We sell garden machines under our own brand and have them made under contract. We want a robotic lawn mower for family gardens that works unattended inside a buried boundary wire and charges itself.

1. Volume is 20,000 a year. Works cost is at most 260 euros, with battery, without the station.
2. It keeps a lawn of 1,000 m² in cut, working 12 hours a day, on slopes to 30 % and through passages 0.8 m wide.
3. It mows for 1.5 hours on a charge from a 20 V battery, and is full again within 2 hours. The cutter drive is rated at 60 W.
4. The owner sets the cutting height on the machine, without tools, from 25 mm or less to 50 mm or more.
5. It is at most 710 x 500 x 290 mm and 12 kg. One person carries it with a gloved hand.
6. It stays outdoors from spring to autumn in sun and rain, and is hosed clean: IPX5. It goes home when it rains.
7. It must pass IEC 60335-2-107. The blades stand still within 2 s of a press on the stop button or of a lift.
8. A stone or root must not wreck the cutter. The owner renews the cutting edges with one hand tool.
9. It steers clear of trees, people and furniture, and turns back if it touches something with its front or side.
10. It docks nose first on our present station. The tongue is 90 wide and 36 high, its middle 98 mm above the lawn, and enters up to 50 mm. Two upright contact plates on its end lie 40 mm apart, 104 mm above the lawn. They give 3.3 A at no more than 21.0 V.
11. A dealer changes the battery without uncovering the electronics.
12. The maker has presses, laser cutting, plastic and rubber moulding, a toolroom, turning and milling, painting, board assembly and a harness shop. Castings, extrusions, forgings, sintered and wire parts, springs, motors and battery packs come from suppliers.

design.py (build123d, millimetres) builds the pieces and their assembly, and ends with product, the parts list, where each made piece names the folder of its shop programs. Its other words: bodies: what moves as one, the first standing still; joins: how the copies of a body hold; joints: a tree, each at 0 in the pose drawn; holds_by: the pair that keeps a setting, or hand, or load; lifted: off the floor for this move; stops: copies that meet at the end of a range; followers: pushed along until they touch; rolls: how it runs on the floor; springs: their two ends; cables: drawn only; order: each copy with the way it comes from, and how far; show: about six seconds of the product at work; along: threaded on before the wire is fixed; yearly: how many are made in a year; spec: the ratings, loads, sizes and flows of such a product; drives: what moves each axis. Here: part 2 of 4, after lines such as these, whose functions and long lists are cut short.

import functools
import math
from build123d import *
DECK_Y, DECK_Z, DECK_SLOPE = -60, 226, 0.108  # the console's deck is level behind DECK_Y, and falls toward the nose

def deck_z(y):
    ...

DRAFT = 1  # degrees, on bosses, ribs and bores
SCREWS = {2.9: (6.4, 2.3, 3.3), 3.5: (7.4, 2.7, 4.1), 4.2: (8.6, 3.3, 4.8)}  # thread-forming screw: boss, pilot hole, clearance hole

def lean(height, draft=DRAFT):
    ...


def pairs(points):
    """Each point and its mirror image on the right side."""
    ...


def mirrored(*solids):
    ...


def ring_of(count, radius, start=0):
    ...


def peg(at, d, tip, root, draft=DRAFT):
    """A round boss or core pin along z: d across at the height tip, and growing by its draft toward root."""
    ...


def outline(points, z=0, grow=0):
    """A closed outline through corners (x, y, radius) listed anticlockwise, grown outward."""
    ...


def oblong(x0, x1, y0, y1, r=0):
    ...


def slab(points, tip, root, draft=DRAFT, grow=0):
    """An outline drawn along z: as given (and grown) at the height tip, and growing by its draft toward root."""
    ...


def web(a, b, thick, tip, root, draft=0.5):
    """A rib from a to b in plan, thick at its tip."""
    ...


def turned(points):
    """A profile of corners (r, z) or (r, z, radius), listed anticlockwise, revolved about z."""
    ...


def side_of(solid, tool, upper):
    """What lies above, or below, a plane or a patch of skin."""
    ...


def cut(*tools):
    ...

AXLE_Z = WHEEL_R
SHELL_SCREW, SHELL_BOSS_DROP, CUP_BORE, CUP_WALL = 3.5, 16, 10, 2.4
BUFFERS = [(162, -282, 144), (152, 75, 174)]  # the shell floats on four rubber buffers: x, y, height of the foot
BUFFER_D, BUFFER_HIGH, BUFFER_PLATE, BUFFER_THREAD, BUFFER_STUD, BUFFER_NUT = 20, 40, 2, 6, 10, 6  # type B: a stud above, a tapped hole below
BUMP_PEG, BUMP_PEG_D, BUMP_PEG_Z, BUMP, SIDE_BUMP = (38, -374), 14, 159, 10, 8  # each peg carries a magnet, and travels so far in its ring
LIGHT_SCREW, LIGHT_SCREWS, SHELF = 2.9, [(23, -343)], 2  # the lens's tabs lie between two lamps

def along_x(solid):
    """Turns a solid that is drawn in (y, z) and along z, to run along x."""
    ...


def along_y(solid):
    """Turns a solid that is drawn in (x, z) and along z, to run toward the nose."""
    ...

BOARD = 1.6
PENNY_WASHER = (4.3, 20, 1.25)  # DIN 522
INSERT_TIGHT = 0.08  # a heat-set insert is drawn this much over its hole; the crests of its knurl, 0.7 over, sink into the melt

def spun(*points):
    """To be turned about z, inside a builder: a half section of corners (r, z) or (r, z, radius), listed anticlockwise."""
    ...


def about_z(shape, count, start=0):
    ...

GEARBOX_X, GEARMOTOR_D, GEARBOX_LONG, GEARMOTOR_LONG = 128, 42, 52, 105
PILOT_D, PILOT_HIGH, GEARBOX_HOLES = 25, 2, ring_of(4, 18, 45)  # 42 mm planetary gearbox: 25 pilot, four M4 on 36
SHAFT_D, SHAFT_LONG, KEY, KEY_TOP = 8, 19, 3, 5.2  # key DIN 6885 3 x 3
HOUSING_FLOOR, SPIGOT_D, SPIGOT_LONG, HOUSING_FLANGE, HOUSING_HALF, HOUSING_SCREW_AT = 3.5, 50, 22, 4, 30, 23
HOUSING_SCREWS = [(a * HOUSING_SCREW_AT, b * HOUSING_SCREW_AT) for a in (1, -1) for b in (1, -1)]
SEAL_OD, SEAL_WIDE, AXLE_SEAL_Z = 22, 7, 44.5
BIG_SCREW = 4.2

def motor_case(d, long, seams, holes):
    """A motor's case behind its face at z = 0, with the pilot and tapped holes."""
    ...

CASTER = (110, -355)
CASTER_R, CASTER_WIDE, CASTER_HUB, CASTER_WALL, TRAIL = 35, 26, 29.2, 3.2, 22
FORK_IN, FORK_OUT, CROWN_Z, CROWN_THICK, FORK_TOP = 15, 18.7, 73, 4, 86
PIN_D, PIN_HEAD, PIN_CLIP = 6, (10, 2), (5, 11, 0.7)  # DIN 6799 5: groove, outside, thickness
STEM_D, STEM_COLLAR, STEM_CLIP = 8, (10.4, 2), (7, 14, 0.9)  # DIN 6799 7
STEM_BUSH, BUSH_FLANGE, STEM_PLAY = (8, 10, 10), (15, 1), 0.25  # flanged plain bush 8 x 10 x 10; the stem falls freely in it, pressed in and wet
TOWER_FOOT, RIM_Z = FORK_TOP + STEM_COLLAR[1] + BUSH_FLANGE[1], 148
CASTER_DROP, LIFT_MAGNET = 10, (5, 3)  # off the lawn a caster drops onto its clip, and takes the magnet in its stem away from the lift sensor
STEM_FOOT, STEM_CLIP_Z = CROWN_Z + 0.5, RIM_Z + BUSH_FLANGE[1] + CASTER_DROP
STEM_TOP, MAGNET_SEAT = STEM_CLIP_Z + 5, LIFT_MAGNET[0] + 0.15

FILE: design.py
LIFT_SENSOR, LIFT_FLANGE, LIFT_Z, LIFT_SCREWS = (23, 14, 6), 3, STEM_TOP + 2.5, pairs([(7, 8.5)])  # it lets go after about 5 of drop
PIN_END = FORK_OUT + 3.3


def make_caster_fork():
    drop, eye = CROWN_Z - CASTER_R, 8
    side = [(-11, CROWN_Z + 1), (TRAIL - eye + 1, CASTER_R - eye, eye - 1), (TRAIL + eye, CASTER_R - eye, eye - 1), (TRAIL + eye + 1, CROWN_Z + 1)]
    with BuildPart() as fork:
        add(along_x(slab(side, -30, 30, 0)))
        add(slab(oblong(-FORK_OUT, FORK_OUT, -40, 40), CASTER_R, CROWN_Z + 1, 0.5) + slab(oblong(-FORK_OUT, FORK_OUT, -40, 40), CASTER_R, CASTER_R - 10, -0.5, 0), mode=Mode.INTERSECT)
        cut(slab(oblong(-FORK_IN + lean(drop, 0.5), FORK_IN - lean(drop, 0.5), -40, 40), CROWN_Z, 20, 0.5))
        wide = FORK_OUT + lean(drop, 0.5) + 0.2
        add([slab(oblong(-wide, wide, -12, TRAIL + eye + 2, 1), CROWN_Z + CROWN_THICK, CROWN_Z), peg((0, 0), 15, FORK_TOP, CROWN_Z + 1),
             web((0, 5), (0, TRAIL + 4), 2.2, FORK_TOP - 1, CROWN_Z + 2) - along_x(slab([(TRAIL + 6, CROWN_Z + CROWN_THICK), (TRAIL + 6, FORK_TOP), (6, FORK_TOP)], -3, 3, 0))])
        cut(peg((0, 0), STEM_D - 0.08, CROWN_Z - 1, FORK_TOP + 1, 0), along_x(peg((TRAIL, CASTER_R), PIN_D + 0.1, -30, 30, 0)))
    return fork.part


def make_caster_wheel():
    half, hub, web_half = CASTER_WIDE / 2, CASTER_HUB / 2, CASTER_WALL / 2
    quarter = [(PIN_D / 2 + 0.08 + lean(hub, 0.5), hub - 0.5), (PIN_D / 2 + 0.6, hub), (6.3, hub), (6.6, web_half, 1), (CASTER_R - CASTER_WALL - 0.6, web_half, 1), (CASTER_R - CASTER_WALL - 0.35, half - 5), (CASTER_R - CASTER_WALL - 0.2, half),
               (CASTER_R - 1.8, half, 1), (CASTER_R - 0.3, half - 5, 12)]
    with BuildPart() as wheel:
        revolve(spun(*[(p[0], -p[1], *p[2:]) for p in quarter], (CASTER_R, 0), *quarter[::-1], (PIN_D / 2 + 0.08, 0)), Axis.Z)
        add([rib for side in (1, -1) for rib in about_z(web((5, 0), (CASTER_R - 2.5, 0), 1.8, side * (half - 2), 0), 6)])
    return wheel.part


def pin_with_groove(foot, head_d, head_high, d, clip, clip_z, top):
    r = d / 2
    return [(head_d / 2, foot), (head_d / 2, foot + head_high), (r, foot + head_high), (r, clip_z), (clip[0] / 2, clip_z), (clip[0] / 2, clip_z + clip[2] + 0.1), (r, clip_z + clip[2] + 0.1), (r, top - 0.5), (r - 0.5, top), (0, top)]


def make_caster_pin():
    foot = -FORK_OUT - 0.1 - PIN_HEAD[1]
    with BuildPart() as pin:
        revolve(spun((0, foot), *pin_with_groove(foot, *PIN_HEAD, PIN_D, PIN_CLIP, FORK_OUT + 0.25, PIN_END)), Axis.Z)
    return pin.part


def make_caster_stem():
    r = STEM_D / 2
    with BuildPart() as stem:
        revolve(spun((0, STEM_FOOT), (r - 0.6, STEM_FOOT), (r, STEM_FOOT + 0.6), (r, FORK_TOP), *pin_with_groove(FORK_TOP, *STEM_COLLAR, STEM_D - STEM_PLAY, STEM_CLIP, STEM_CLIP_Z - 0.05, STEM_TOP)), Axis.Z)
        cut(peg((0, 0), MAGNET_SEAT, STEM_TOP - LIFT_MAGNET[1], STEM_TOP + 1, 0))
    return stem.part


def make_stem_bush():
    """z = 0 under its flange."""
    (bore, outside, long), (flange, thick) = STEM_BUSH, BUSH_FLANGE
    with BuildPart() as bush:
        revolve(spun((bore / 2, thick - long), (outside / 2 - 0.3, thick - long), (outside / 2, thick - long + 0.5), (outside / 2, 0), (flange / 2, 0), (flange / 2, thick), (bore / 2, thick)), Axis.Z)
    return bush.part


def make_lift_sensor():
    """Its Hall element lies over the origin, and its flange behind."""
    long, wide, high = LIFT_SENSOR
    back = LIFT_SCREWS[0][1] + 3
    with BuildPart() as sensor:
        add([slab(oblong(-long / 2, long / 2, back - wide, back, 1), 0, LIFT_FLANGE, 0), slab(oblong(-long / 2, long / 2, back - wide, back - wide / 2, 1), 0, high, 0)])
        cut(*[peg(at, 3.2, -1, high, 0) for at in LIFT_SCREWS])
    return sensor.part


# ---------------------------------------------------------------- cutter; the origin lies on the lawn under the spindle. All of it
CUTTER_Y, CUT_HEIGHT, HEIGHT_RANGE, FLOAT = -202, 40, 20, 2  # drawn at 40, of 20 to 60; it floats a little higher
BLADES, BLADE_R, BLADE_LONG, BLADE_WIDE, BLADE_THICK, BLADE_EYE, BLADE_BEVEL = 3, 84, 35, 18, 0.61, 9, 25
PIVOT_D, PIVOT_HIGH, PIVOT_HEAD = 6, 1, (10, 2.6)
INSERT_HOLE, INSERT_LONG, INSERT_FLANGE = 5.6, 6, (7.1, 0.8)  # flanged heat-set insert M4, 6.3 over its knurl; the screw's shoulder seats on the flange
PIVOTS, RELIEF_D, RELIEF_LONG = ring_of(BLADES, BLADE_R, -90), 3.1, 1
DISC_R, DISC_Z, DISC_WALL, DISC_RIM = 95, CUT_HEIGHT + 3, 3, 3.5
DISC_TOP = DISC_Z + DISC_WALL
HUB_D, HUB_FLANGE, HUB_BOSS_D, HUB_TOP, HUB_PILOT_D, HUB_HOLES = 40, 5, 20, 57, 14, ring_of(3, 15, 90)
HUB_SCREW_Z, HUB_FOOT, END_WASHER, END_THREAD = 54, DISC_Z + 0.5, (4.3, 12, 1), 10  # ISO 7093 M4, on the end of the shaft
SHIELD_R, SHIELD_TOP, SHIELD_WALL, SHIELD_TEETH, TOOTH_ROOT_Z, TOOTH_TIP_Z, SHIELD_BORE = 120, 56, 2.8, 48, 47, 37, 58
CUP_Z, CUP_FLOOR, CUP_R, CUP_SIDE, CUP_TOP, CUP_FLANGE_R, CUP_FLANGE = 64, 3.2, 40, 2.8, 168, 50, 3
MOTOR_Z, MOTOR_D, MOTOR_LONG, MOTOR_HOLES, MOTOR_FLAT = CUP_Z + CUP_FLOOR, 57, 46, ring_of(4, 22, 45), 3.5  # cased outer-rotor motor: 25 pilot, four M4 on 44
MOTOR_SEAL = (4.1, 12, 1)  # wide sealing washers spread each screw's force over the cup's floor
SHIELD_SCREWS, CAP_SCREWS = ring_of(4, 33.5), ring_of(3, 45.4, 90)
KEY_RIB, KEY_RIB_OUT, KEY_PLAY, GUIDE_PLAY = 3, 4, 0.15, 0.5  # the cup runs on the parallel flanks of three ribs; its drafted wall stays clear
CAP_BOSS_Z, CABLE_SLOT = 156, (14.5, 29)
GASKET_FITTED, GASKET_FLAT, GASKET_BEAD, COLLAR_D = 2, 1.6, 2.6, 6.2  # collars round the screws set the gap, in which a narrow bead is squeezed
WELL_R, WELL_ROOF, GUIDE_FOOT, GUIDE_TOP = 72, 109, 93, CAP_BOSS_Z - HEIGHT_RANGE
BELLOWS_R, BELLOWS_FOLDS, BELLOWS_WALL, BELLOWS_CREST, CLAMP_R, CLAMP_THICK, CLAMP_SCREWS = (49, 58.5), 3, 0.8, 1.2, (60, 71), 3, ring_of(6, 65.7)
BEAD_R, BEAD_WIDE, CLAMP_RIB = (37.8, 61.3), 1.4, (1.4, 4)
NOSE_R, NOSE_REACH, CAP_BORE, FOLLOWER_RIB = 3, 22.5, 62, 2.5  # the nose is at the rear, so the play lets the disc hang with its front edge low
DIAL_TURN = 160  # degrees each way, in four clicks
CAM_LEAD, CAM_R, CAM_WALL, CAM_Z, CAM_FLOOR, CAM_SWEEP = 360 * HEIGHT_RANGE / DIAL_TURN, 28, 3.6, 139.5, 2.8, 174
JOURNAL_D, JOURNAL_Z, JOURNAL_TOP, DIAL_KEY, DIAL_KEY_TOP = 12, 188, 204, (10.6, 9.3), 215
CAM_BORE, CAM_BORE_TOP = 11, JOURNAL_Z - 3.5
BRIDGE_TOP, BRIDGE_THICK, BRIDGE_WIDE, BRIDGE_PIN, BRIDGE_SCREWS = CAM_Z - 0.3, 3, 14, 18, pairs([(55, 0)])  # it holds the cam upright in the cup while the dial or the lid is off
BRIDGE_Z = BRIDGE_TOP - BRIDGE_THICK


def make_blade():
    half, run = BLADE_WIDE / 2, BLADE_THICK / math.tan(math.radians(BLADE_BEVEL))
    with BuildPart() as blade:
        with BuildSketch(Plane.YZ.offset(-BLADE_EYE)):
            Polygon((-half, 0), (half, 0), (half - run, BLADE_THICK), (run - half, BLADE_THICK), align=None)
        extrude(amount=BLADE_LONG)
        Hole((PIVOT_D + 0.3) / 2)
    return blade.part


def make_blade_screw():
    """z = 0 at the shoulder, which seats on the insert."""
    (head, high), top = PIVOT_HEAD, PIVOT_HIGH + PIVOT_HEAD[1]
    with BuildPart() as screw:
        revolve(spun((0, -INSERT_LONG), (1.5, -INSERT_LONG), (2, 0.5 - INSERT_LONG), (2, -RELIEF_LONG), (RELIEF_D / 2, -RELIEF_LONG), (RELIEF_D / 2, 0), (PIVOT_D / 2, 0), (PIVOT_D / 2, PIVOT_HIGH), (head / 2, PIVOT_HIGH), (head / 2, top - 1.2), (head / 2 - 1.5, top), (0, top)), Axis.Z)
        with BuildSketch(Plane.XY.offset(top)):
            RegularPolygon(1.5, 6, major_radius=False)
        extrude(amount=-2, mode=Mode.SUBTRACT)
    return screw.part


def make_blade_insert():
    """z = 0 on its flange."""
    r, (flange, thick) = (INSERT_HOLE + INSERT_TIGHT) / 2, INSERT_FLANGE
    with BuildPart() as insert:
        revolve(spun((2, -INSERT_LONG), (r - 0.3, -INSERT_LONG), (r, 0.8 - INSERT_LONG), (r, -thick), (flange / 2, -thick), (flange / 2, 0), (2, 0)), Axis.Z)
    return insert.part


def make_disc():
    seat = CUT_HEIGHT + PIVOT_HIGH
    with BuildPart() as disc:
        revolve(spun((HUB_PILOT_D / 2 + 0.05, DISC_Z), (DISC_R, DISC_Z), (DISC_R, DISC_TOP - 0.5), (DISC_R - 0.2, DISC_TOP + DISC_RIM), (DISC_R - 2.4, DISC_TOP + DISC_RIM), (DISC_R - 2.8, DISC_TOP + 0.6), (DISC_R - 3.4, DISC_TOP), (HUB_PILOT_D / 2 + 0.05, DISC_TOP)), Axis.Z)
        add([*about_z(web((HUB_D / 2 + 3, 0), (DISC_R - 1.5, 0), 2, DISC_TOP + DISC_RIM - 0.5, DISC_TOP - 1), 3 * BLADES, -90),
             *[peg(at, 11, seat + INSERT_LONG + 3, DISC_TOP - 1) for at in PIVOTS], *[peg(at, 11, seat, DISC_Z + 1, 30) for at in PIVOTS]])
        cut(*[peg(at, INSERT_HOLE, seat - 1, seat + INSERT_LONG + 1, 0) + peg(at, INSERT_FLANGE[0] + 0.2, seat - 1, seat + INSERT_FLANGE[1], 0) for at in PIVOTS],
            *[peg(at, 4.4, DISC_Z - 1, DISC_TOP + 1, 0) for at in HUB_HOLES])
    return disc.part


def make_disc_hub():
    r, flange = SHAFT_D / 2 + 0.01, DISC_TOP + HUB_FLANGE
    with BuildPart() as hub:
        revolve(spun((r, HUB_FOOT), (HUB_PILOT_D / 2 - 0.4, HUB_FOOT), (HUB_PILOT_D / 2, HUB_FOOT + 0.4), (HUB_PILOT_D / 2, DISC_TOP), (HUB_D / 2, DISC_TOP), (HUB_D / 2, flange), (HUB_BOSS_D / 2, flange),
                     (HUB_BOSS_D / 2, HUB_TOP - 0.4), (HUB_BOSS_D / 2 - 0.4, HUB_TOP), (r + 0.4, HUB_TOP), (r, HUB_TOP - 0.4)), Axis.Z)
        cut(*[peg(at, 4, DISC_Z, flange + 1, 0) for at in HUB_HOLES], along_x(peg((0, HUB_SCREW_Z), 4, 0, HUB_BOSS_D, 0)))
    return hub.part


def make_blade_motor():
    return motor_case(MOTOR_D, MOTOR_LONG, (8, MOTOR_LONG - 10), MOTOR_HOLES)


def make_blade_motor_shaft():
    end = MOTOR_Z - HUB_FOOT
    with BuildPart() as shaft:
        revolve(spun((0, -20), (SHAFT_D / 2, -20), (SHAFT_D / 2, end - 0.5), (SHAFT_D / 2 - 0.5, end), (0, end)), Axis.Z)
        cut(slab(oblong(MOTOR_FLAT, 6, -6, 6), MOTOR_Z - HUB_TOP + 0.5, end + 1, 0), peg((0, 0), 4, end - END_THREAD, end + 1, 0))
    return shaft.part


def make_shield():
    seat, under = CUP_Z - GASKET_FITTED, SHIELD_TOP - SHIELD_WALL
    gap = along_x(slab([(-5.5, TOOTH_TIP_Z - 1), (5.5, TOOTH_TIP_Z - 1), (2.5, TOOTH_ROOT_Z), (-2.5, TOOTH_ROOT_Z)], SHIELD_R - 8, SHIELD_R + 2, 0))
    with BuildPart() as shield:
        revolve(spun((SHIELD_BORE / 2, seat - SHIELD_WALL), (BELLOWS_R[0] - 0.4, seat - SHIELD_WALL), (WELL_R - 3.4, under), (SHIELD_R - 3.2, under, 1), (SHIELD_R - 2.8, TOOTH_TIP_Z), (SHIELD_R - 0.4, TOOTH_TIP_Z),
                     (SHIELD_R, under), (SHIELD_R - 0.2, SHIELD_TOP, 2), (WELL_R - 3, SHIELD_TOP), (BELLOWS_R[0], seat), (SHIELD_BORE / 2, seat)), Axis.Z)
        add([*about_z(web((WELL_R - 6, 0), (SHIELD_R - 2, 0), 1.8, under - 2, under + 1.5), 12, 180 / SHIELD_TEETH), *[peg(at, COLLAR_D, CUP_Z, seat - 1) for at in SHIELD_SCREWS]])
        cut(*about_z(gap, SHIELD_TEETH), *[peg(at, SCREWS[SHELL_SCREW][2], under, CUP_Z + 1, 0) for at in SHIELD_SCREWS])
    return shield.part


def cup_outside(low, high, lift=0, grow=0, play=0):
    """The cup's wall with its three key ribs, from low to high: lifted, grown, and with play at the ribs' flanks."""
    less, half = lean(CUP_TOP + lift - low, 0.5) - grow, KEY_RIB / 2 + play
    rib = slab(oblong(CUP_R - 3, CUP_R + KEY_RIB_OUT - less, -KEY_RIB, KEY_RIB), low, high, 0.5) & slab(oblong(0, 2 * CUP_R, -half, half), low, high, 0)
    return peg((0, 0), 2 * (CUP_R - less), low, high, 0.5).fuse(*about_z(rib, 3, 90))


def cable_notch():
    return along_y(slab(oblong(*CABLE_SLOT, CAP_BOSS_Z + 1, CUP_TOP + 4, 2), -CUP_R / 2, -2 * CUP_R))


def bridge_windows():
    """The bridge stands still in them while the cup rises and falls; they also air the motor."""
    half = BRIDGE_WIDE / 2 + 1
    return mirrored(along_x(slab(oblong(-half, half, BRIDGE_Z - HEIGHT_RANGE - FLOAT - 1, BRIDGE_TOP + HEIGHT_RANGE + 1, 1), CUP_R - 8, 2 * CUP_R)))


def make_motor_cup():
    boss, pilot, _ = SCREWS[LIGHT_SCREW]
    bore = 2 * (CUP_R - CUP_SIDE - lean(CUP_TOP - MOTOR_Z, 0.5))
    foot = MOTOR_Z - PILOT_HIGH - SEAL_WIDE - 0.4
    with BuildPart() as cup:
        add([cup_outside(CUP_Z, CUP_TOP - 1), peg((0, 0), 2 * CUP_FLANGE_R, CUP_TOP - CUP_FLANGE, CUP_TOP), peg((0, 0), SEAL_OD + 7, foot, CUP_Z + 1), *[peg(at, boss, CAP_BOSS_Z, CUP_TOP - 1) for at in CAP_SCREWS]])
        cut(peg((0, 0), bore, MOTOR_Z, CUP_TOP + 1, 0.5), cable_notch(), *bridge_windows())
        add([peg(at, SCREWS[SHELL_SCREW][0], CUP_Z + 12, CUP_Z + 1) for at in SHIELD_SCREWS])
        cut(peg((0, 0), SEAL_OD - 0.2, foot - 1, MOTOR_Z + 1, 0) + peg((0, 0), SEAL_OD - 0.4, foot + 0.8, foot - 1, 30) + peg((0, 0), PILOT_D + 0.25, MOTOR_Z - PILOT_HIGH, MOTOR_Z + 1, 0), *[peg(at, 4.4, CUP_Z - 1, MOTOR_Z + 1, 0) for at in MOTOR_HOLES], *[peg(at, pilot, CUP_TOP - 8, CUP_TOP + 1, 0.5) for at in CAP_SCREWS],
            *[peg(at, SCREWS[SHELL_SCREW][1], CUP_Z + 10, CUP_Z - 1, 0.5) for at in SHIELD_SCREWS])
    return cup.part


def make_follower():
    """A ring on the cup's rim, whose round nose rides on the cam; z = 0 on the rim."""
    with BuildPart() as follower:
        with BuildSketch():
            Circle(CUP_FLANGE_R)
            Circle(CAP_BORE / 2, mode=Mode.SUBTRACT)
            with Locations((0, NOSE_REACH)):
                Rectangle(2 * NOSE_R, CUP_R - NOSE_REACH, align=(Align.CENTER, Align.MIN))
            with Locations(*CAP_SCREWS):
                Circle(SCREWS[LIGHT_SCREW][2] / 2, mode=Mode.SUBTRACT)
        extrude(amount=CUP_FLANGE)
        with BuildSketch(Plane.XZ.offset(CUP_SIDE + 0.6 - CUP_R)):
            Circle(NOSE_R)
            Rectangle(2 * NOSE_R, NOSE_R, align=(Align.CENTER, Align.MAX), mode=Mode.INTERSECT)
        extrude(amount=CUP_R - CUP_SIDE - 0.6 - NOSE_REACH)
        knee, ribs = CAP_BORE / 2 + 3, CUP_FLANGE + FOLLOWER_RIB
        add(mirrored(web((1.95, NOSE_REACH + 0.2), (1.95, knee + 0.5), 1.9, ribs, CUP_FLANGE - 0.5), web((1.95, knee), (7.5, CUP_FLANGE_R - 2), 1.8, ribs, CUP_FLANGE - 0.5)))
        cut(web((0, NOSE_REACH + 2), (0, CUP_R - CUP_SIDE - 2.6), 2, -0.6, ribs + 1, 2))
    return follower.part


def dial_key(play):
    """The shaft's tapered end with its flat, or the dial's socket for it."""
    r, flat = DIAL_KEY[0] / 2 + play, DIAL_KEY[1] - DIAL_KEY[0] / 2 + play
    return peg((0, 0), 2 * r, DIAL_KEY_TOP, JOURNAL_TOP - 1, 0.5) & slab(oblong(-8, 8, -8, flat), DIAL_KEY_TOP, JOURNAL_TOP - 1, 0.5)


def make_height_cam():
    """A sleeve whose upper edge is one turn of a helix, on a hollow shaft."""
    inner = CAM_R - CAM_WALL
    middle = CUP_TOP - NOSE_R * math.hypot(1, CAM_LEAD / (2 * math.pi * (inner + 0.2)))

    def section(angle):
        z, back = middle + CAM_LEAD * angle / 360, -1 if angle == -CAM_SWEEP else 0
        return Rot(0, 0, angle + 90) * Wire.make_polygon([(inner - 2, 0, z), (CAM_R + 2, 0, z), (CAM_R + 2, back, JOURNAL_Z + 4), (inner - 2, back, JOURNAL_Z + 4)])
    with BuildPart() as cam:
        add(peg((0, 0), 2 * (CAM_R - lean(JOURNAL_Z + 1 - CAM_Z, 0.5)), JOURNAL_Z + 1, CAM_Z, 0.5) - peg((0, 0), 2 * inner, CAM_Z + CAM_FLOOR, JOURNAL_Z + 2, 0.5))
        cut(Solid.make_loft([section(CAM_SWEEP * (k / 18 - 1)) for k in range(37)]))
        add([peg((0, 0), JOURNAL_D + 5, JOURNAL_Z - 0.3, CAM_Z + 1, 0.5), turned([(0, JOURNAL_Z - 1), (JOURNAL_D / 2 + lean(JOURNAL_TOP - JOURNAL_Z + 0.2, 0.5), JOURNAL_Z - 1), (JOURNAL_D / 2, JOURNAL_TOP - 0.8), (DIAL_KEY[0] / 2 + 0.2, JOURNAL_TOP - 0.2), (0, JOURNAL_TOP - 0.2)]), dial_key(0)])
        cut(peg((0, 0), CAM_BORE, CAM_BORE_TOP, CAM_Z - 1, 0.5) + peg((0, 0), JOURNAL_D - 6.4, DIAL_KEY_TOP - 13, JOURNAL_Z - 4, 0.5), peg((0, 0), SCREWS[SHELL_SCREW][1], DIAL_KEY_TOP - 11, DIAL_KEY_TOP + 1, 0.5))
    return cam.part


def make_cam_bridge():
    """A bar across the cup, whose pin stands loosely in the cam's hollow shaft."""
    tip, end = BRIDGE_TOP + BRIDGE_PIN, BRIDGE_SCREWS[0][0] + 6
    pin = CAM_BORE + 2 * lean(CAM_BORE_TOP - tip, 0.5) - 0.6
    with BuildPart() as bridge:
        add([slab(oblong(-end, end, -BRIDGE_WIDE / 2, BRIDGE_WIDE / 2, 3), BRIDGE_Z, BRIDGE_TOP, 0), peg((0, 0), pin, tip, BRIDGE_Z + 1, 0.5)])
        chamfer(bridge.edges().group_by(Axis.Z)[-1], 1)
        cut(peg((0, 0), pin - 4.8, tip - 2.4, BRIDGE_Z - 1, 0.5), *[peg(at, SCREWS[SHELL_SCREW][2], BRIDGE_Z - 1, BRIDGE_TOP + 1, 0) for at in BRIDGE_SCREWS])
    return bridge.part


def bellows_wall(out):
    """Corners of the folds, out from the middle of the wall."""
    low, high = CUP_Z + 2, WELL_ROOF - 4.5
    pitch = (high - low) / BELLOWS_FOLDS
    mitre = out * BELLOWS_WALL * math.tan(math.atan2(BELLOWS_R[1] - BELLOWS_R[0], pitch / 2 - BELLOWS_CREST) / 2)
    return [(BELLOWS_R[k % 2] + out * BELLOWS_WALL / 2, low + k * pitch / 2 + side * (BELLOWS_CREST + (mitre if k % 2 else -mitre)) / 2) for k in range(2 * BELLOWS_FOLDS + 1) for side in (-1, 1)][1:-1]


def make_bellows():
    """Soft, 45 Shore A: at the lowest cut it pulls with a quarter of the carrier's weight."""
    low, high = CUP_Z - GASKET_FITTED, WELL_ROOF - GASKET_FITTED
    outside, inside = bellows_wall(1), bellows_wall(-1)

    def bead(r, z):
        return [(r + BEAD_WIDE / 2, z + GASKET_FLAT), (r + BEAD_WIDE / 4, z + GASKET_BEAD), (r - BEAD_WIDE / 4, z + GASKET_BEAD), (r - BEAD_WIDE / 2, z + GASKET_FLAT)]
    with BuildPart() as bellows:
        revolve(spun((SHIELD_BORE / 2, low), (outside[0][0], low), *outside, (outside[0][0], high), (CLAMP_R[1], high), (CLAMP_R[1], high + GASKET_FLAT), *bead(BEAD_R[1], high), (inside[0][0], high + GASKET_FLAT),
                     *inside[::-1], (inside[0][0], low + GASKET_FLAT), *bead(BEAD_R[0], low), (SHIELD_BORE / 2, low + GASKET_FLAT)), Axis.Z)
        cut(*[peg(at, COLLAR_D + 0.3, low - 1, low + GASKET_BEAD, 0) for at in SHIELD_SCREWS], *[peg(at, COLLAR_D + 0.3, high - 0.1, high + GASKET_BEAD, 0) for at in CLAMP_SCREWS])
    return bellows.part


def make_bellows_ring():
    """A channel, open downward; z = 0 on the bellows."""
    (inner, outer), (thick, deep) = CLAMP_R, CLAMP_RIB
    foot, draft = -CLAMP_THICK - deep, lean(CLAMP_THICK + deep)
    with BuildPart() as ring:
        revolve(spun((inner + draft, foot), (inner + thick, foot), (inner + thick + draft, -CLAMP_THICK), (outer - thick - draft, -CLAMP_THICK), (outer - thick, foot), (outer - draft, foot), (outer, 0), (inner, 0)), Axis.Z)
        add([peg(at, COLLAR_D, GASKET_FITTED, -1) for at in CLAMP_SCREWS])
        with Locations(*CLAMP_SCREWS):
            Hole(SCREWS[SHELL_SCREW][2] / 2)
    return ring.part


# ---------------------------------------------------------------- tub. All of it
def both_sides(half):
    """An outline from the corners of its left half, nose first."""
    return [*half, *[(-p[0], *p[1:]) for p in half[::-1]]]


TUB_HALF, TUB_NOSE, TUB_TAIL, NOSE_HALF = 140, -385, 115, 72
TUB = both_sides([(NOSE_HALF, TUB_NOSE, 14), (NOSE_HALF, -322, 16), (TUB_HALF, -300, 18), (TUB_HALF, 62, 30), (95, TUB_TAIL, 30)])  # at the rim
TUB_WALL, TUB_DRAFT, TUB_ROUND = 3.4, 1.5, 6
FLOOR_FRONT, FLOOR_REAR, RAMP = SHIELD_TOP + HEIGHT_RANGE + FLOAT, 68, (-74, -52)
RIM_WIDE, RIM_UNDER, JOINT_Z, GROOVE, SEAL_CORD, TONGUE = 7, 145, 154, 4.6, 4, 2.6
LID_SCREWS = [(0, TUB_NOSE - 10), *pairs([(82, -369), (109, -320), (150, -258), (150, -152), (150, -46), (150, 46), (125, 95), (58, 125)])]
HANDLE_HALF, HANDLE_END, HANDLE_FOOT, HANDLE_BAR, HANDLE_WALL, HANDLE_ROUND = 66, 178, 130, 16, 3.2, 6  # it leaves 100 x 40 for the fingers
HANDLE_ROOT, HANDLE_DRAINS = TUB_TAIL + 17, (-36, 0, 36)
PAD_X = GEARBOX_X + SPIGOT_LONG
BAY_Y, BAY_HALF, BAY_ROOF, BAY_HOLE = 61.5, (80, 36.5), 116, oblong(60, 76, 72, 92, 2)  # 30 at each end of the pack for fingers, plug and slack
COVER_THICK, BAY_SPONGE, BAY_COLLAR = 3, (3.5, 3), 6.8  # the sponge's width and thickness; the collars leave it two thirds of that
BAY_SCREWS = [*pairs([(BAY_HALF[0] + 7, BAY_Y + y) for y in (-28, 28)]), *[(0, BAY_Y + side * (BAY_HALF[1] + 7)) for side in (-1, 1)]]
BAY, BAY_GASKET, BAY_COVER = (oblong(-BAY_HALF[0] - more, BAY_HALF[0] + more, BAY_Y - BAY_HALF[1] - more, BAY_Y + BAY_HALF[1] + more, 5 + more) for more in (0, BAY_SPONGE[0], 12))
BATTERY, BATTERY_Z, BATTERY_PAD = (100, 69, 42), 70, (90, 60, 6)  # 5S2P 18650 pack, and the soft foam over it
BATTERY_PLUG, BATTERY_PLUG_AT = (5.4, 22, 12), (74, BAY_Y - 2, BATTERY_Z + 9)  # MR30, beside the pack
MAIN_BOARD, MAIN_Z, MAIN_SCREWS = oblong(-118, 118, -48, 70, 3), 134, pairs([(110, -38), (36, -38), (110, 45), (40, 62)])
PEDESTALS = MAIN_SCREWS[:6]  # the last two bosses stand on the bay's roof
SENSOR_HALF, SENSOR_Z, SENSOR_RIB_X, SENSOR_SLOT = 64, (FLOOR_FRONT + TUB_WALL + 3, JOINT_Z - 0.3), 48, 36
CONTACT_X, CONTACT_SCREW_Y, CONTACT_PEG_Y, CONTACT_RING, CONTACT_TAIL, CONTACT_HOLE = 20, -352, -366, (4, 1.5), 8, 4.3
CONTACT_WIDE, CONTACT_THICK, CONTACT_BEND, CONTACT_RUN, CONTACT_FOLD = 14, 0.61, 3, (52, 20, 18), 45  # its foot, slope and face
FLOOR_RIBS = [((84, -282), (84, -58)), ((0, -108), (TUB_HALF - 3, -108)), ((0, -282), (TUB_HALF - 3, -282)), ((WELL_R + 2, CUTTER_Y), (TUB_HALF - 3, CUTTER_Y))]
SADDLE_X = 48


def tub_form(wall):
    """The tub's outside, or its hollow."""
    low = FLOOR_REAR - 5
    body = slab(TUB, low, RIM_Z - (1 if not wall else 0), TUB_DRAFT, -wall - lean(RIM_Z - low, TUB_DRAFT))
    body -= along_x(slab([(-420, 40), (140, 40), (140, FLOOR_REAR + wall), (RAMP[1] + wall / 5, FLOOR_REAR + wall), (RAMP[0] + wall / 5, FLOOR_FRONT + wall), (-420, FLOOR_FRONT + wall)], -160, 160, 0))
    floor = [face for face in body.faces() if face.normal_at().Z < -0.5]
    edges = [edge for face in floor for edge in face.edges()]
    return body.fillet(TUB_ROUND - wall, [edge for edge in edges if abs(edge.center().X) > 1 or not RAMP[0] - 5 < edge.center().Y < RAMP[1] + 5])


def band(inner, outer, tip, root, draft=DRAFT):
    """A strip along the tub's rim, between two distances from it."""
    return slab(TUB, tip, root, draft, outer) - slab(TUB, root, tip, draft, inner - lean(root - tip, draft))


def handle_form(wall):
    """The handle's outside with its rounded belly, or its hollow."""
    foot, top, less = HANDLE_FOOT + wall, RIM_Z + wall, lean(RIM_Z - HANDLE_FOOT)
    outer, inner = oblong(-HANDLE_HALF, HANDLE_HALF, TUB_TAIL - 40, HANDLE_END, HANDLE_BAR + 8), oblong(HANDLE_BAR - HANDLE_HALF, HANDLE_HALF - HANDLE_BAR, TUB_TAIL - 60, HANDLE_END - HANDLE_BAR, 8)
    body = (slab(outer, foot, top, DRAFT, -less - wall) - slab(inner, top + 1, foot - 1, DRAFT, wall)) & slab(oblong(-90, 90, TUB_TAIL - 10, 200), 100, 200, 0)
    return body.fillet(HANDLE_ROUND - wall, [edge for edge in body.edges().group_by(Axis.Z)[0] if edge.center().Y > TUB_TAIL - 9])


def handle():
    """Where the fingers lie it is a trough, ribbed and drained; its roots are cored from below."""
    middle, leg = HANDLE_END - HANDLE_BAR / 2, HANDLE_BAR / 2 - HANDLE_WALL - 0.3
    trough = handle_form(HANDLE_WALL) - slab(oblong(-90, 90, 0, HANDLE_ROOT + 1.5), RIM_Z + 5, HANDLE_FOOT)
    ribs = [web((x, middle - HANDLE_BAR), (x, middle + HANDLE_BAR), 2, RIM_Z - 1, HANDLE_FOOT) for x in (HANDLE_DRAINS[-1] / 2, -HANDLE_DRAINS[-1] / 2)]
    root = slab(oblong(HANDLE_HALF - HANDLE_BAR / 2 - leg, HANDLE_HALF - HANDLE_BAR / 2 + leg, TUB_TAIL - 20, HANDLE_ROOT - 1.5), RIM_UNDER, HANDLE_FOOT - 1)
    return handle_form(0).cut(trough.cut(*ribs), *mirrored(root), *[peg((x, middle), 3, HANDLE_FOOT - 1, HANDLE_FOOT + HANDLE_WALL + 1, 0) for x in HANDLE_DRAINS])


def buffer_ear():
    """The seat of a front buffer stands out from the flank, where a driver reaches its screw from below."""
    x, y, z = BUFFERS[0]
    half = BUFFER_D / 2 + 3
    gusset = along_y(slab([(TUB_HALF - 10, z - 30), (x, z - TUB_WALL), (x, RIM_Z - 1), (TUB_HALF - 10, RIM_Z - 1)], -y - 20, -y + 20, 0))
    ribs = [web((TUB_HALF - 10, y + side * (half - 1.8)), (x - 2, y + side * (half - 1.8)), 2, z - 30, RIM_Z - 1) & gusset for side in (1, -1)]
    return peg((x, y), 2 * half + 2.4, z - TUB_WALL, RIM_Z).fuse(web((TUB_HALF - 10, y), (x, y), 2 * half, RIM_Z - TUB_WALL, RIM_Z), *ribs)


def caster_mount():
    """The caster's tower, and two bosses that hold the lift sensor over it."""
    (x, y), (boss, pilot, _) = CASTER, SCREWS[LIGHT_SCREW]
    plate = slab([(NOSE_HALF - 2, y - 23), (x + 14, y - 8, 13), (x + 14, -303), (NOSE_HALF - 2, -318)], RIM_Z - TUB_WALL, RIM_Z)
    bosses = [peg((x + a, y + b), boss, LIFT_Z, RIM_Z - 1, 0.5) - peg((x + a, y + b), pilot - 0.15, RIM_Z + 2, LIFT_Z + 1, 0.5) for a, b in LIFT_SCREWS]
    return plate.fuse(peg(CASTER, STEM_BUSH[1] + 6, TOWER_FOOT, RIM_Z - 1, 0.5), web(CASTER, (NOSE_HALF - 3, y), 2.4, TOWER_FOOT + 4, RIM_Z - 1), web(CASTER, (94, -311), 2.4, TOWER_FOOT + 4, RIM_Z - 1), *bosses)


def caster_bore():
    seat, long = STEM_BUSH[1] / 2 - 0.05, STEM_BUSH[2]
    return Pos(CASTER) * turned([(0, TOWER_FOOT - 1), (seat + 1.4, TOWER_FOOT - 1), (seat, TOWER_FOOT + 0.4), (seat, TOWER_FOOT + long), (seat - 0.3, (TOWER_FOOT + RIM_Z) / 2), (seat, RIM_Z - long),
                                 (seat, RIM_Z - 0.4), (seat + 1.4, RIM_Z + 1), (0, RIM_Z + 1)])


def axle_pad():
    boss = SCREWS[BIG_SCREW][0]
    return along_x(peg((0, AXLE_Z), SPIGOT_D + 8.6, PAD_X, TUB_HALF - 3).fuse(*[peg((y, AXLE_Z + z), boss, PAD_X, TUB_HALF - 3) for y, z in HOUSING_SCREWS]))


def axle_holes():
    return [along_x(peg((0, AXLE_Z), SPIGOT_D + 0.1, TUB_HALF - 8, PAD_X + 1, 0.5)), *[along_x(peg((y, AXLE_Z + z), SCREWS[BIG_SCREW][1], PAD_X - 12.7, PAD_X + 1, 0.5)) for y, z in HOUSING_SCREWS]]


def pedestal(at, wall):
    return peg(at, 15 - 2 * wall, MAIN_Z - 13 - wall, FLOOR_REAR + (-1 if wall else 1), 2)

@functools.cache
def make_tub():
    boss, pilot, _ = SCREWS[BIG_SCREW]
    small_boss, small_pilot, _ = SCREWS[SHELL_SCREW]
    spindle, roof, inside, sensor_y = Pos(0, CUTTER_Y), WELL_ROOF + TUB_WALL, FLOOR_FRONT + TUB_WALL, BUMP_PEG[1]
    clamp_screws = [(x, y + CUTTER_Y) for x, y in CLAMP_SCREWS]
    with BuildPart() as tub:
        add([tub_form(0), Solid.make_loft([outline(TUB, RIM_UNDER - 1.2, -0.5), outline(TUB, RIM_UNDER, RIM_WIDE - 0.1), outline(TUB, RIM_Z, RIM_WIDE)], ruled=True), handle(), *mirrored(caster_mount(), axle_pad(), buffer_ear())])
        cut(tub_form(TUB_WALL))
        add([band(GROOVE + 0.1, RIM_WIDE - 0.1, JOINT_Z, RIM_Z), band(0.1 - TUB_WALL, -0.1, JOINT_Z, RIM_Z), *[peg(at, boss, JOINT_Z, RIM_Z) for at in LID_SCREWS], *[peg(at, boss - 0.1, JOINT_Z - 16, RIM_Z) for at in LID_SCREWS]])
        # the cutter's well and guide, the battery's bay, pedestals, ribs and saddles
        ribs = [web(a, b, 2, inside + 14, FLOOR_REAR) for a, b in FLOOR_RIBS] + [web((SADDLE_X, -26), (SADDLE_X, 26), 2.2, AXLE_Z - 8, FLOOR_REAR) - along_x(peg((0, AXLE_Z), GEARMOTOR_D + 0.6, 0, 100, 0))]
        ribs += [web((SENSOR_RIB_X, TUB_NOSE + 2), (SENSOR_RIB_X, sensor_y + 12), 2.2, SENSOR_Z[0] + SENSOR_SLOT, FLOOR_FRONT) - slab(oblong(0, 70, sensor_y - BOARD / 2 - 0.1, sensor_y + BOARD / 2 + 0.1), SENSOR_Z[0], RIM_Z, 0.5)]
        ribs += [web((SENSOR_HALF + 0.7, sensor_y), (NOSE_HALF, sensor_y), 2.2, SENSOR_Z[0] + SENSOR_SLOT, FLOOR_FRONT)]
        room = tub_form(TUB_WALL / 2)
        add(mirrored(*[solid for rib in ribs for solid in (rib & room).solids()]))
        add([spindle * peg((0, 0), 2 * (WELL_R + TUB_WALL), roof, FLOOR_FRONT + 1), slab(BAY, BAY_ROOF + TUB_WALL, FLOOR_REAR + 1, DRAFT, TUB_WALL - lean(BAY_ROOF + TUB_WALL - FLOOR_REAR)),
             *[pedestal(at, 0) for at in PEDESTALS], *[peg(at, small_boss, MAIN_Z, BAY_ROOF + 3) for at in MAIN_SCREWS], *[peg(at, boss, FLOOR_REAR + 15, FLOOR_REAR + 1) for at in BAY_SCREWS],
             *[peg(at, small_boss, WELL_ROOF + 12, roof - 1) for at in clamp_screws]])
        cut(spindle * peg((0, 0), 2 * WELL_R, WELL_ROOF, FLOOR_FRONT - 1), slab(BAY, BAY_ROOF, FLOOR_REAR - 1, DRAFT, -lean(BAY_ROOF - FLOOR_REAR)), *[pedestal(at, 2.8) for at in PEDESTALS])
        guide = [peg((0, 0), 2 * CUP_R + 6.4, tip, root, 0.5).fuse(*about_z(web((CUP_R, 0), (CUP_R + KEY_RIB_OUT + 3.2, 0), KEY_RIB + 5.6, tip, root), 3, 90)) for tip, root in ((GUIDE_TOP, roof - 1), (GUIDE_FOOT, WELL_ROOF + 1))]
        add([*[spindle * solid for solid in guide], *[spindle * peg(at, small_boss, BRIDGE_Z, roof - 1, 0.5) for at in BRIDGE_SCREWS],
             *mirrored(*[web((BATTERY[0] / 2 + 0.9, y), (BAY[1][0] + 1, y), 2, BATTERY_Z + 18, BAY_ROOF + 1) for y in (BAY_Y - 22, BAY_Y + 2)], peg((CONTACT_X, CONTACT_PEG_Y), 4, FLOOR_FRONT - 2, FLOOR_FRONT + 1, 0),
                       *[web((30, BAY_Y + side * (BATTERY[1] / 2 + 0.5)), (30, BAY_Y + side * (BAY_HALF[1] + 1)), 2, BATTERY_Z + 18, BAY_ROOF + 1) for side in (1, -1)])])
        stud = (CONTACT_X, CONTACT_SCREW_Y)
        cut(spindle * cup_outside(GUIDE_FOOT - 1, GUIDE_TOP + 1, -HEIGHT_RANGE, GUIDE_PLAY, KEY_PLAY), slab(BAY_HOLE, BAY_ROOF - 0.5, BAY_ROOF + 5),
            *[spindle * peg(at, small_pilot - 0.15, roof + 2, BRIDGE_Z + 1, 0.5) for at in BRIDGE_SCREWS],
            *mirrored(peg(BUFFERS[0], BUFFER_D + 1, BUFFERS[0][2], RIM_Z + 1, 15) + peg(BUFFERS[0], BUFFER_THREAD + 0.6, BUFFERS[0][2] - 5, RIM_Z, 0)),
            *mirrored(caster_bore(), *axle_holes(), peg(stud, 4.2, FLOOR_FRONT, inside + 1, 0) + peg(stud, 7.6, FLOOR_FRONT - 1, FLOOR_FRONT + 0.78 * CONTACT_RING[1], 0)),
            *[peg(at, pilot, JOINT_Z - 13.8, JOINT_Z + 1, 0.5) for at in LID_SCREWS], *[peg(at, pilot, FLOOR_REAR + 12.6, FLOOR_REAR - 1, 0.5) for at in BAY_SCREWS],
            *[peg(at, small_pilot, MAIN_Z - (12.2 if at in PEDESTALS else 15.4), MAIN_Z + 1, 0.5) for at in MAIN_SCREWS], *[peg(at, small_pilot, WELL_ROOF + 9.6, WELL_ROOF - 1, 0.5) for at in clamp_screws])
    return tub.part


def make_lid_seal():
    path = outline(TUB, 0, GROOVE / 2)
    with BuildPart() as seal:
        with BuildSketch(Plane(path @ 0, z_dir=path % 0)):
            Circle(SEAL_CORD / 2)
        sweep(path=path)
    return seal.part


def make_battery_cover():
    """z = 0 on its gasket."""
    high = BATTERY_Z - FLOOR_REAR + GASKET_FITTED
    with BuildPart() as cover:
        add(slab(BAY_COVER, 0, -COVER_THICK, 0))
        add([slab(BAY, high, -1, DRAFT, -0.6) - slab(BAY, 0, high + 1, DRAFT, -2.8), *[web((x, BAY[0][1] + 2), (x, BAY[2][1] - 2), 1.8, high, -1) for x in range(-40, 41, 20)],
             *[peg(at, BAY_COLLAR, GASKET_FITTED, -1) for at in BAY_SCREWS]])
        with Locations(*BAY_SCREWS):
            Hole(SCREWS[BIG_SCREW][2] / 2)
    return cover.part


def make_battery_gasket():
    with BuildPart() as gasket:
        add(slab(BAY_GASKET, 0, BAY_SPONGE[1], 0))
        cut(slab(BAY, -1, BAY_SPONGE[1] + 1, 0))
    return gasket.part


def make_battery_plug():
    with BuildPart() as plug:
        Box(*BATTERY_PLUG)
        fillet(plug.edges().filter_by(Axis.Y), 2)
    return plug.part


def make_battery():
    with BuildPart() as battery:
        Box(*BATTERY, align=(Align.CENTER, Align.CENTER, Align.MIN))
        fillet(battery.edges(), 4)
    return battery.part


def make_battery_pad():
    with BuildPart() as pad:
        with BuildSketch():
            RectangleRounded(*BATTERY_PAD[:2], 5)
        extrude(amount=-BATTERY_PAD[2])
    return pad.part


def make_contact():
    """Its foot lies under z = 0, with the screw at the origin; it runs along x and rises."""
    foot, slope, face = CONTACT_RUN
    with BuildPart() as contact:
        with BuildSketch(Plane.XZ):
            with BuildLine():
                run = Line((-CONTACT_TAIL, -CONTACT_THICK / 2), (foot - CONTACT_TAIL, -CONTACT_THICK / 2))
                for length in (slope, face):
                    bend = JernArc(run @ 1, run % 1, CONTACT_BEND + CONTACT_THICK / 2, CONTACT_FOLD)
                    run = Line(bend @ 1, bend @ 1 + (bend % 1) * length)
            trace(line_width=CONTACT_THICK)
        extrude(amount=CONTACT_WIDE / 2, both=True)
        cut(*[peg((x, 0), CONTACT_HOLE, -2, 1, 0) for x in (0, CONTACT_SCREW_Y - CONTACT_PEG_Y)])
    return contact.part


def flat_board(corners, holes):
    with BuildPart() as board:
        add(slab(corners, 0, BOARD, 0))
        if holes:
            cut(*[peg(at, d, -1, BOARD + 1, 0) for at, d in holes])
    return board.part


def make_main_board():
    return flat_board(MAIN_BOARD, [(at, 4.3) for at in MAIN_SCREWS])


SENSOR_BOARD = oblong(-SENSOR_HALF, SENSOR_HALF, *SENSOR_Z, 2)  # it stands on edge, with its parts toward the tail


def make_sensor_board():
    return flat_board(SENSOR_BOARD, [])


# ---------------------------------------------------------------- lid and console
LID_WALL, LID_TOP, DOME_TOP = 3, 157, 180
DOME = both_sides([(TUB_HALF - 6, -95, 20), (TUB_HALF - 6, 60, 24), (92, TUB_TAIL - 6, 24)])
ISLAND = oblong(-70, 70, -285, 28, 25)
LID_RIBS = [*[((71, y), (TUB_HALF - 5, y)) for y in (-255, -205, -155, -110)], ((20, -366), (20, -286)), ((84, -296), (84, -100))]
LID_BAND, LID_BAND_END = (2, 10), -90  # thick and deep: it runs inside the tub's wall, and keeps the flat front down on the seal
PANEL_Y, PANEL_Z, PANEL_SLOPE, PANEL_BANK = -108, 215.5, 0.094, 42
PANEL = Plane((0, PANEL_Y, PANEL_Z), x_dir=(1, 0, 0), z_dir=(0, -PANEL_SLOPE, 1))  # the sunken panel; its plan and the overlay are given from its origin
PANEL_PLAN = both_sides([(53, -151, 17), (53, -62, 200), (42, 45, 8)])
OVERLAY, OVERLAY_THICK = oblong(-41, 41, -12, 41, 5), 0.18
DISPLAY_Y, WINDOW, PANE_LAP, PANE_THICK = -100, (72, 20), 3, 1
KEYS, KEY_HOLE = [(x, -78) for x in (-30, -10, 10, 30)], 14  # the overlay spans each hole, and bends in it
PLATE_HALF, PLATE_CORNER, PLATE_WALL, PLATE_RING_R, PLATE_RING_HIGH = 50, 14, 2.4, 47, 3.5
PLATE_SCREWS, PLATE_BOSS, PLATE_CUP = [(x, CUTTER_Y + y) for x in (41, -41) for y in (41, -41)], 9, 2.2
DIAL_R, DIAL_TOP, DIAL_FOOT, DIAL_WALL, DIAL_RIBS, DIAL_FACE_R, DIAL_FACE_DEEP = 33, 229, 202.5, 2.6, 48, 24, 1.2
DIAL_FLOOR, CLICK_R, CLICKS, CLICK_DEEP = 200.5, 22, 9, 1
PLUNGER_D, PLUNGER_LONG, PLUNGER_BALL, PLUNGER_OUT, PLUNGER_BOSS = 6, 7, 5, 1.5, 11
PLUNGER_Z = DIAL_FLOOR + PLUNGER_OUT - CLICK_DEEP
POINTER = [(0, -20.5, 0.8), (8.5, -3.7, 0.8), (5.5, -3.7), (5.5, -1), (10.5, -1, 1), (14, 3.5, 1), (30, 3.5), (30, 30)]  # its left half, before it is rounded
CONSOLE_TOP, CONSOLE_BOARD, CONSOLE_SCREWS = 205, oblong(-62, 62, -116, -8, 3), pairs([(56, -108), (56, -16)])
STOP_Y, STOP_Z, STOP_TRAVEL, STOP_WALL = -24, 224, 2, 2.4
STOP_BASE, STOP_FRONT, STOP_REAR, STOP_CROWN, STOP_CROWN_R = (41.5, -47.5, -1), (20, -44.4), (29, -4), 253.7, 130
STOP_SLOTS, STOP_SLOT_PITCH, STOP_SLOT_WIDE, STOP_SLOT_DEEP = [(226, 238.5), (241, 249.5)], 5, 2.8, 1.3
STOP_LEDGE, STOP_CREASE = (23, 1.6), 6  # the ledge between the rows of slots; a crease runs across each side, ending so far from the corners
STOP_PAD, STOP_PAD_HIGH, STOP_GRIP = [(15.5, -41.5, 2), (19, -7, 2)], 0.9, (2.8, 1.2, 0.35)  # the raised middle of its top; pitch, width and depth of the grooves in it
STOP_STEM, STOP_GUIDE_D, STOP_GUIDE_TOP, STOP_SEAT, STOP_SPRING = 9, 17, 238, 250, (17, 1.1)  # the stem runs in silicone grease
STOP_RETAINER = (10.5, 20, 2)  # ISO 7089 M10: the spring holds it down on the O-ring
STOP_SHOULDER_R, STOP_SHOULDER_Z = 6.8, STOP_GUIDE_TOP + STOP_RETAINER[2] + STOP_TRAVEL  # six ribs inside the spring land on the retainer and end the stroke
SWITCH, SWITCH_X, SWITCH_TIP, SWITCH_PINS = (5.3, 13.3, 6.5), 7.4, 11, (0, 4.08, 8.16)  # sealed microswitch D2HW; its pins from the plunger
SWITCH_PRESSED, SWITCH_TRAVEL = 1.9, 2.1  # it has switched after 1
STOP_STEM_END = CONSOLE_TOP + SWITCH_TIP - SWITCH_PRESSED + STOP_TRAVEL + PENNY_WASHER[2]
STOP_FLOOR = STOP_STEM_END + LID_WALL  # of the cap's pocket: pressed at an edge, the cap tilts, and its rim stays clear until it has switched
DRAINS = [*[(oblong(x - 2, x + 2, -300, CUTTER_Y - 22), DIAL_FLOOR - 1.1) for x in (22, -22)], (oblong(-2, 2, STOP_BASE[2] - 2, 40), STOP_FLOOR - 0.5)]  # gutters from the dial's well and the stop cap's pocket
PLATE_SEAL = (3.1, 6, 1)  # bonded seal M3
GLANDS, BREATHER = pairs([(110, -230, LID_TOP), (110, -180, LID_TOP)]), (-60, 70, DOME_TOP)  # the lift sensors' leads and the shell's
RING_WALL, RING_TOP, FORK_DEEP, FORK_MOUTH = 2.5, BUMP_PEG_Z + 4, 12, 8


def panel_z(y):
    return PANEL_Z + PANEL_SLOPE * (y - PANEL_Y)


def sunk(points, depth, grow=0):
    """A recess in the panel, given in plan."""
    return side_of(slab(points, 190, 240, 0, grow), PANEL.offset(-depth), True)


def window(grow=0, origin=0):
    return oblong(-WINDOW[0] / 2 - grow, WINDOW[0] / 2 + grow, DISPLAY_Y - origin - WINDOW[1] / 2 - grow, DISPLAY_Y - origin + WINDOW[1] / 2 + grow, 4 + grow)


PLATE = oblong(-PLATE_HALF, PLATE_HALF, CUTTER_Y - PLATE_HALF, CUTTER_Y + PLATE_HALF, PLATE_CORNER)
STOP_POCKET = oblong(-STOP_BASE[0] - 0.8, STOP_BASE[0] + 0.8, STOP_BASE[1] - 0.8, STOP_BASE[2] + 0.8, 2.5)


def lid_form(wall):
    """What rises from the lid's flange, or its hollow."""
    foot = JOINT_Z - 1 if wall else JOINT_Z + 1
    dome = slab(DOME, DOME_TOP - wall, foot, 4, -wall)
    island = slab(ISLAND, DECK_Z - wall, foot, 2.5, -wall) - along_x(slab([(-300, deck_z(-300) - wall), (DECK_Y, DECK_Z - wall), (DECK_Y, 240), (-300, 240)], -90, 90, 0))
    body = dome.fillet(7 - wall, dome.edges().group_by(Axis.Z)[-1]) + island
    return body.cut(PANEL * slab(PANEL_PLAN, -wall, 14, PANEL_BANK, wall * 0.4), sunk(PLATE, PLATE_WALL + wall, 0.5 + wall), peg((0, CUTTER_Y), 2 * (DIAL_R + 2 + wall), DIAL_FLOOR - wall, DIAL_TOP),
                    slab(STOP_POCKET, STOP_FLOOR - wall, DECK_Z + 1, DRAFT, wall), *[slab(plan, floor - wall, DECK_Z + 1, DRAFT, wall) for plan, floor in DRAINS])


def plate_boss_foot(at):
    return round(panel_z(at[1])) - PLATE_BOSS


def buffer_stand():
    """The seat of a rear buffer: a hat beside the rim, open below for its screw."""
    *at, top = BUFFERS[1]
    inboard = (at[0] - 26, at[1] - 15)
    return peg(at, BUFFER_D + 2 * LID_WALL, top, JOINT_Z).fuse(web(at, inboard, BUFFER_D + 4, LID_TOP, JOINT_Z), web(at, inboard, 2.2, top - 2, LID_TOP - 1))


def bump_ring():
    """It ends the travel of the shell's peg; a slit drains it."""
    x, y = BUMP_PEG
    wide, long = BUMP_PEG_D / 2 + SIDE_BUMP, BUMP_PEG_D / 2 + BUMP
    plan = oblong(x - wide, x + wide, y - long, y + long, wide - 1)
    return slab(plan, RING_TOP, JOINT_Z, DRAFT, RING_WALL).cut(slab(plan, LID_TOP, RING_TOP + 1, 0.5, -0.02), web(BUMP_PEG, (x - 2 * wide, y), 3, LID_TOP, RING_TOP + 1))


def board_fork():
    """Its V finds the sensor board's upper edge as the lid comes down."""
    x, y, slot, tip = SENSOR_RIB_X + 6, BUMP_PEG[1], BOARD / 2 + 0.1, JOINT_Z - FORK_DEEP
    side = [(y + FORK_MOUTH / 2 + 0.5, tip - 1), (y + slot + 0.1, JOINT_Z - 5), (y + slot, JOINT_Z)]
    return web((x, y - 6), (x, y + 8), 2, tip, JOINT_Z + 1) - along_x(slab(side + [(2 * y - a, z) for a, z in side[::-1]], 0, 70, 0))


@functools.cache
def make_lid():
    clear = SCREWS[BIG_SCREW][2]
    small_boss, small_pilot, small_clear = SCREWS[LIGHT_SCREW]
    dial, stop, stand = (0, CUTTER_Y), (0, STOP_Y), BUFFERS[1]
    lug = CLICK_R * math.sin(math.radians(180 - DIAL_TURN)) - PLUNGER_BOSS / 2 - 0.02
    with BuildPart() as lid:
        add([slab(TUB, LID_TOP, JOINT_Z, DRAFT, RIM_WIDE), lid_form(0), *[peg(at, 12, LID_TOP, JOINT_Z) for at in LID_SCREWS], *mirrored(buffer_stand())])
        cut(lid_form(LID_WALL), *mirrored(peg(stand, BUFFER_D, stand[2] - LID_WALL, JOINT_Z - 1) + peg(stand, BUFFER_THREAD + 0.6, stand[2] + 1, JOINT_Z, 0)))
        foot, sensor_y = JOINT_Z - LID_BAND[1], BUMP_PEG[1]
        gaps = [slab(oblong(-TUB_HALF, TUB_HALF, *span), JOINT_Z + 2, foot - 1) for span in ((sensor_y - 2, sensor_y + 2), (LID_BAND_END, TUB_TAIL))]
        add([*mirrored(*[web(a, b, 1.8, JOINT_Z - 8, JOINT_Z + 1) for a, b in LID_RIBS]), *band(-TUB_WALL - 0.7 - LID_BAND[0], -TUB_WALL - 0.7, foot, JOINT_Z + 1, 0.5).cut(*gaps).solids()])
        # tongue, rings for the shell's pegs, forks for the sensor board
        add([band((GROOVE - TONGUE) / 2, (GROOVE + TONGUE) / 2, RIM_Z + 0.75 * SEAL_CORD, JOINT_Z + 1), *mirrored(bump_ring(), board_fork())])
        # bearings of the dial and the stop cap, the dial's end stop, bosses and cups for screws
        add([peg(dial, JOURNAL_D + 7.6, JOURNAL_TOP, DIAL_FLOOR - 1), peg(dial, JOURNAL_D + 6, JOURNAL_Z, DIAL_FLOOR - 1), slab(oblong(-lug, lug, CUTTER_Y + CLICK_R - 5, CUTTER_Y + CLICK_R + 4), DIAL_FLOOR + 3, DIAL_FLOOR - 1, 0),
             peg(stop, STOP_GUIDE_D, STOP_GUIDE_TOP, STOP_FLOOR - 1),
             *[peg(at, small_boss, CONSOLE_TOP, deck_z(at[1]) - 1.5) for at in CONSOLE_SCREWS], *[peg(at, small_boss + 5.4, plate_boss_foot(at) - PLATE_CUP, panel_z(at[1]) - PLATE_WALL - 1.5) for at in PLATE_SCREWS]])
        cut(peg(dial, JOURNAL_D + 0.25, JOURNAL_TOP, JOURNAL_Z - 1, 0.5) + peg(dial, JOURNAL_D + 3.3, JOURNAL_TOP - 2.6, JOURNAL_TOP + 1, 0) + peg(dial, JOURNAL_D + 0.2, JOURNAL_Z + 3.2, JOURNAL_Z - 1, 30),
            peg(stop, STOP_STEM + 0.35, STOP_STEM_END - 1, STOP_GUIDE_TOP, 0.5) + peg(stop, STOP_STEM + 3.5, STOP_GUIDE_TOP - 2.6, STOP_GUIDE_TOP + 1, 0),
            *[Pos(x, CUTTER_Y + y, DIAL_FLOOR - CLICK_DEEP + 2.8) * Solid.make_sphere(2.8) for x, y in ring_of(CLICKS, CLICK_R, -90)],
            *[peg(at, clear, JOINT_Z - 1, LID_TOP + 1, 0) for at in LID_SCREWS], *[peg(at, 12.3, at[2] - 4, at[2] + 1, 0) for at in (*GLANDS, BREATHER)],
            *[peg(at, small_pilot - 0.15, deck_z(at[1]) - LID_WALL - 0.5, CONSOLE_TOP - 1, 0.5) for at in CONSOLE_SCREWS], *[peg(at, KEY_HOLE, 210, 222, 0) for at in KEYS], slab(window(), 208, 222, 0) + sunk(window(PANE_LAP + 0.2), PANE_THICK),
            *[peg(at, small_boss + 0.5, plate_boss_foot(at), plate_boss_foot(at) + 9) + peg(at, small_clear, plate_boss_foot(at) + 1, plate_boss_foot(at) - 3, 0) for at in PLATE_SCREWS])
    return lid.part


def make_overlay():
    with BuildPart() as overlay:
        add(slab(OVERLAY, 0, OVERLAY_THICK, 0))
        cut(slab(window(0, PANEL_Y), -1, 1, 0))
    return overlay.part


def make_pane():
    with BuildPart() as pane:
        add(slab(window(PANE_LAP - 0.1, PANEL_Y), -PANE_THICK, 0, 0))
    return pane.part


def make_console_board():
    return flat_board(CONSOLE_BOARD, [*[(at, 3.2) for at in CONSOLE_SCREWS], *[((x, STOP_Y + y), 1.4) for x in (SWITCH_X, -SWITCH_X) for y in SWITCH_PINS]])


def make_dial_plate():
    boss, pilot, _ = SCREWS[LIGHT_SCREW]
    middle = PANEL * Pos(0, (CUTTER_Y - PANEL_Y) * math.hypot(1, PANEL_SLOPE))
    with BuildPart() as plate:
        add(side_of(sunk(PLATE, PLATE_WALL), PANEL, False))
        add([middle * turned([(0, -1), (PLATE_RING_R + 0.6, -1), (PLATE_RING_R - 2, PLATE_RING_HIGH, 1.5), (0, PLATE_RING_HIGH)]), *[peg(at, boss, plate_boss_foot(at), panel_z(at[1]) - 1) for at in PLATE_SCREWS]])
        cut(middle * turned([(DIAL_R + 3, -4), (PLATE_RING_R - 2, -4), (PLATE_RING_R - 4, PLATE_RING_HIGH - PLATE_WALL), (DIAL_R + 4, PLATE_RING_HIGH - PLATE_WALL)]), peg((0, CUTTER_Y), 2 * DIAL_R + 1.2, 195, 220),
            *[peg(at, pilot, plate_boss_foot(at) + 7.8, plate_boss_foot(at) - 1, 0.5) for at in PLATE_SCREWS])
    return plate.part


DIAL_SCREW_Z, DIAL_SCREW_WELL = DIAL_KEY_TOP + 3, 9.4
CAP_PINS, CAP_PIN_D = pairs([(10, 14)]), 3  # they set the self-adhesive cap straight on the dial


def make_dial():
    under, face, plunger = DIAL_TOP - DIAL_FACE_DEEP - DIAL_WALL, DIAL_TOP - DIAL_FACE_DEEP, (0, -CLICK_R)
    flute = peg((DIAL_R + 0.9, 0), 3, DIAL_FOOT + 3, DIAL_TOP, 0).rotate(Axis((DIAL_R, 0, DIAL_FOOT), (0, 1, 0)), -DRAFT)
    with BuildPart() as dial:
        revolve(spun((0, under), (DIAL_R - DIAL_WALL - 0.9, under, 1.5), (DIAL_R - DIAL_WALL - 0.4, DIAL_FOOT), (DIAL_R, DIAL_FOOT), (DIAL_R - 0.4, DIAL_TOP - 2.5, 2), (DIAL_R - 4, DIAL_TOP, 5),
                     (DIAL_FACE_R + 0.3, DIAL_TOP), (DIAL_FACE_R, face), (0, face)), Axis.Z)
        cut(*about_z(flute, DIAL_RIBS))
        add([peg((0, 0), DIAL_KEY[0] + 6, JOURNAL_TOP, under + 1), peg(plunger, PLUNGER_BOSS, PLUNGER_Z + 1, under + 1, 0.6), web(plunger, (0, 2 - DIAL_R), 2.4, DIAL_FOOT + 2, under + 1),
             *mirrored(web((2, -CLICK_R), (DIAL_R - 4, -CLICK_R / 2), 1.6, DIAL_FOOT + 2, under + 1)), *about_z(web((7, 0), (DIAL_R - 2, 0), 1.6, DIAL_FOOT + 8, under + 1), 4, -90)])
        cut(dial_key(0.05) + peg((0, 0), SCREWS[SHELL_SCREW][2], DIAL_KEY_TOP - 1, DIAL_SCREW_Z + 1, 0) + peg((0, 0), DIAL_SCREW_WELL - 2 * lean(face - DIAL_SCREW_Z, 0.5), DIAL_SCREW_Z, DIAL_TOP, 0.5),
            peg(plunger, PLUNGER_D - 0.1, PLUNGER_Z + PLUNGER_LONG + 0.5, PLUNGER_Z, 0.6) + peg(plunger, PLUNGER_D - 0.8, under, PLUNGER_Z + PLUNGER_LONG, 0.6),
            *[peg(at, CAP_PIN_D + 0.25, under - 1, face + 1, 0) for at in CAP_PINS])
    return dial.part
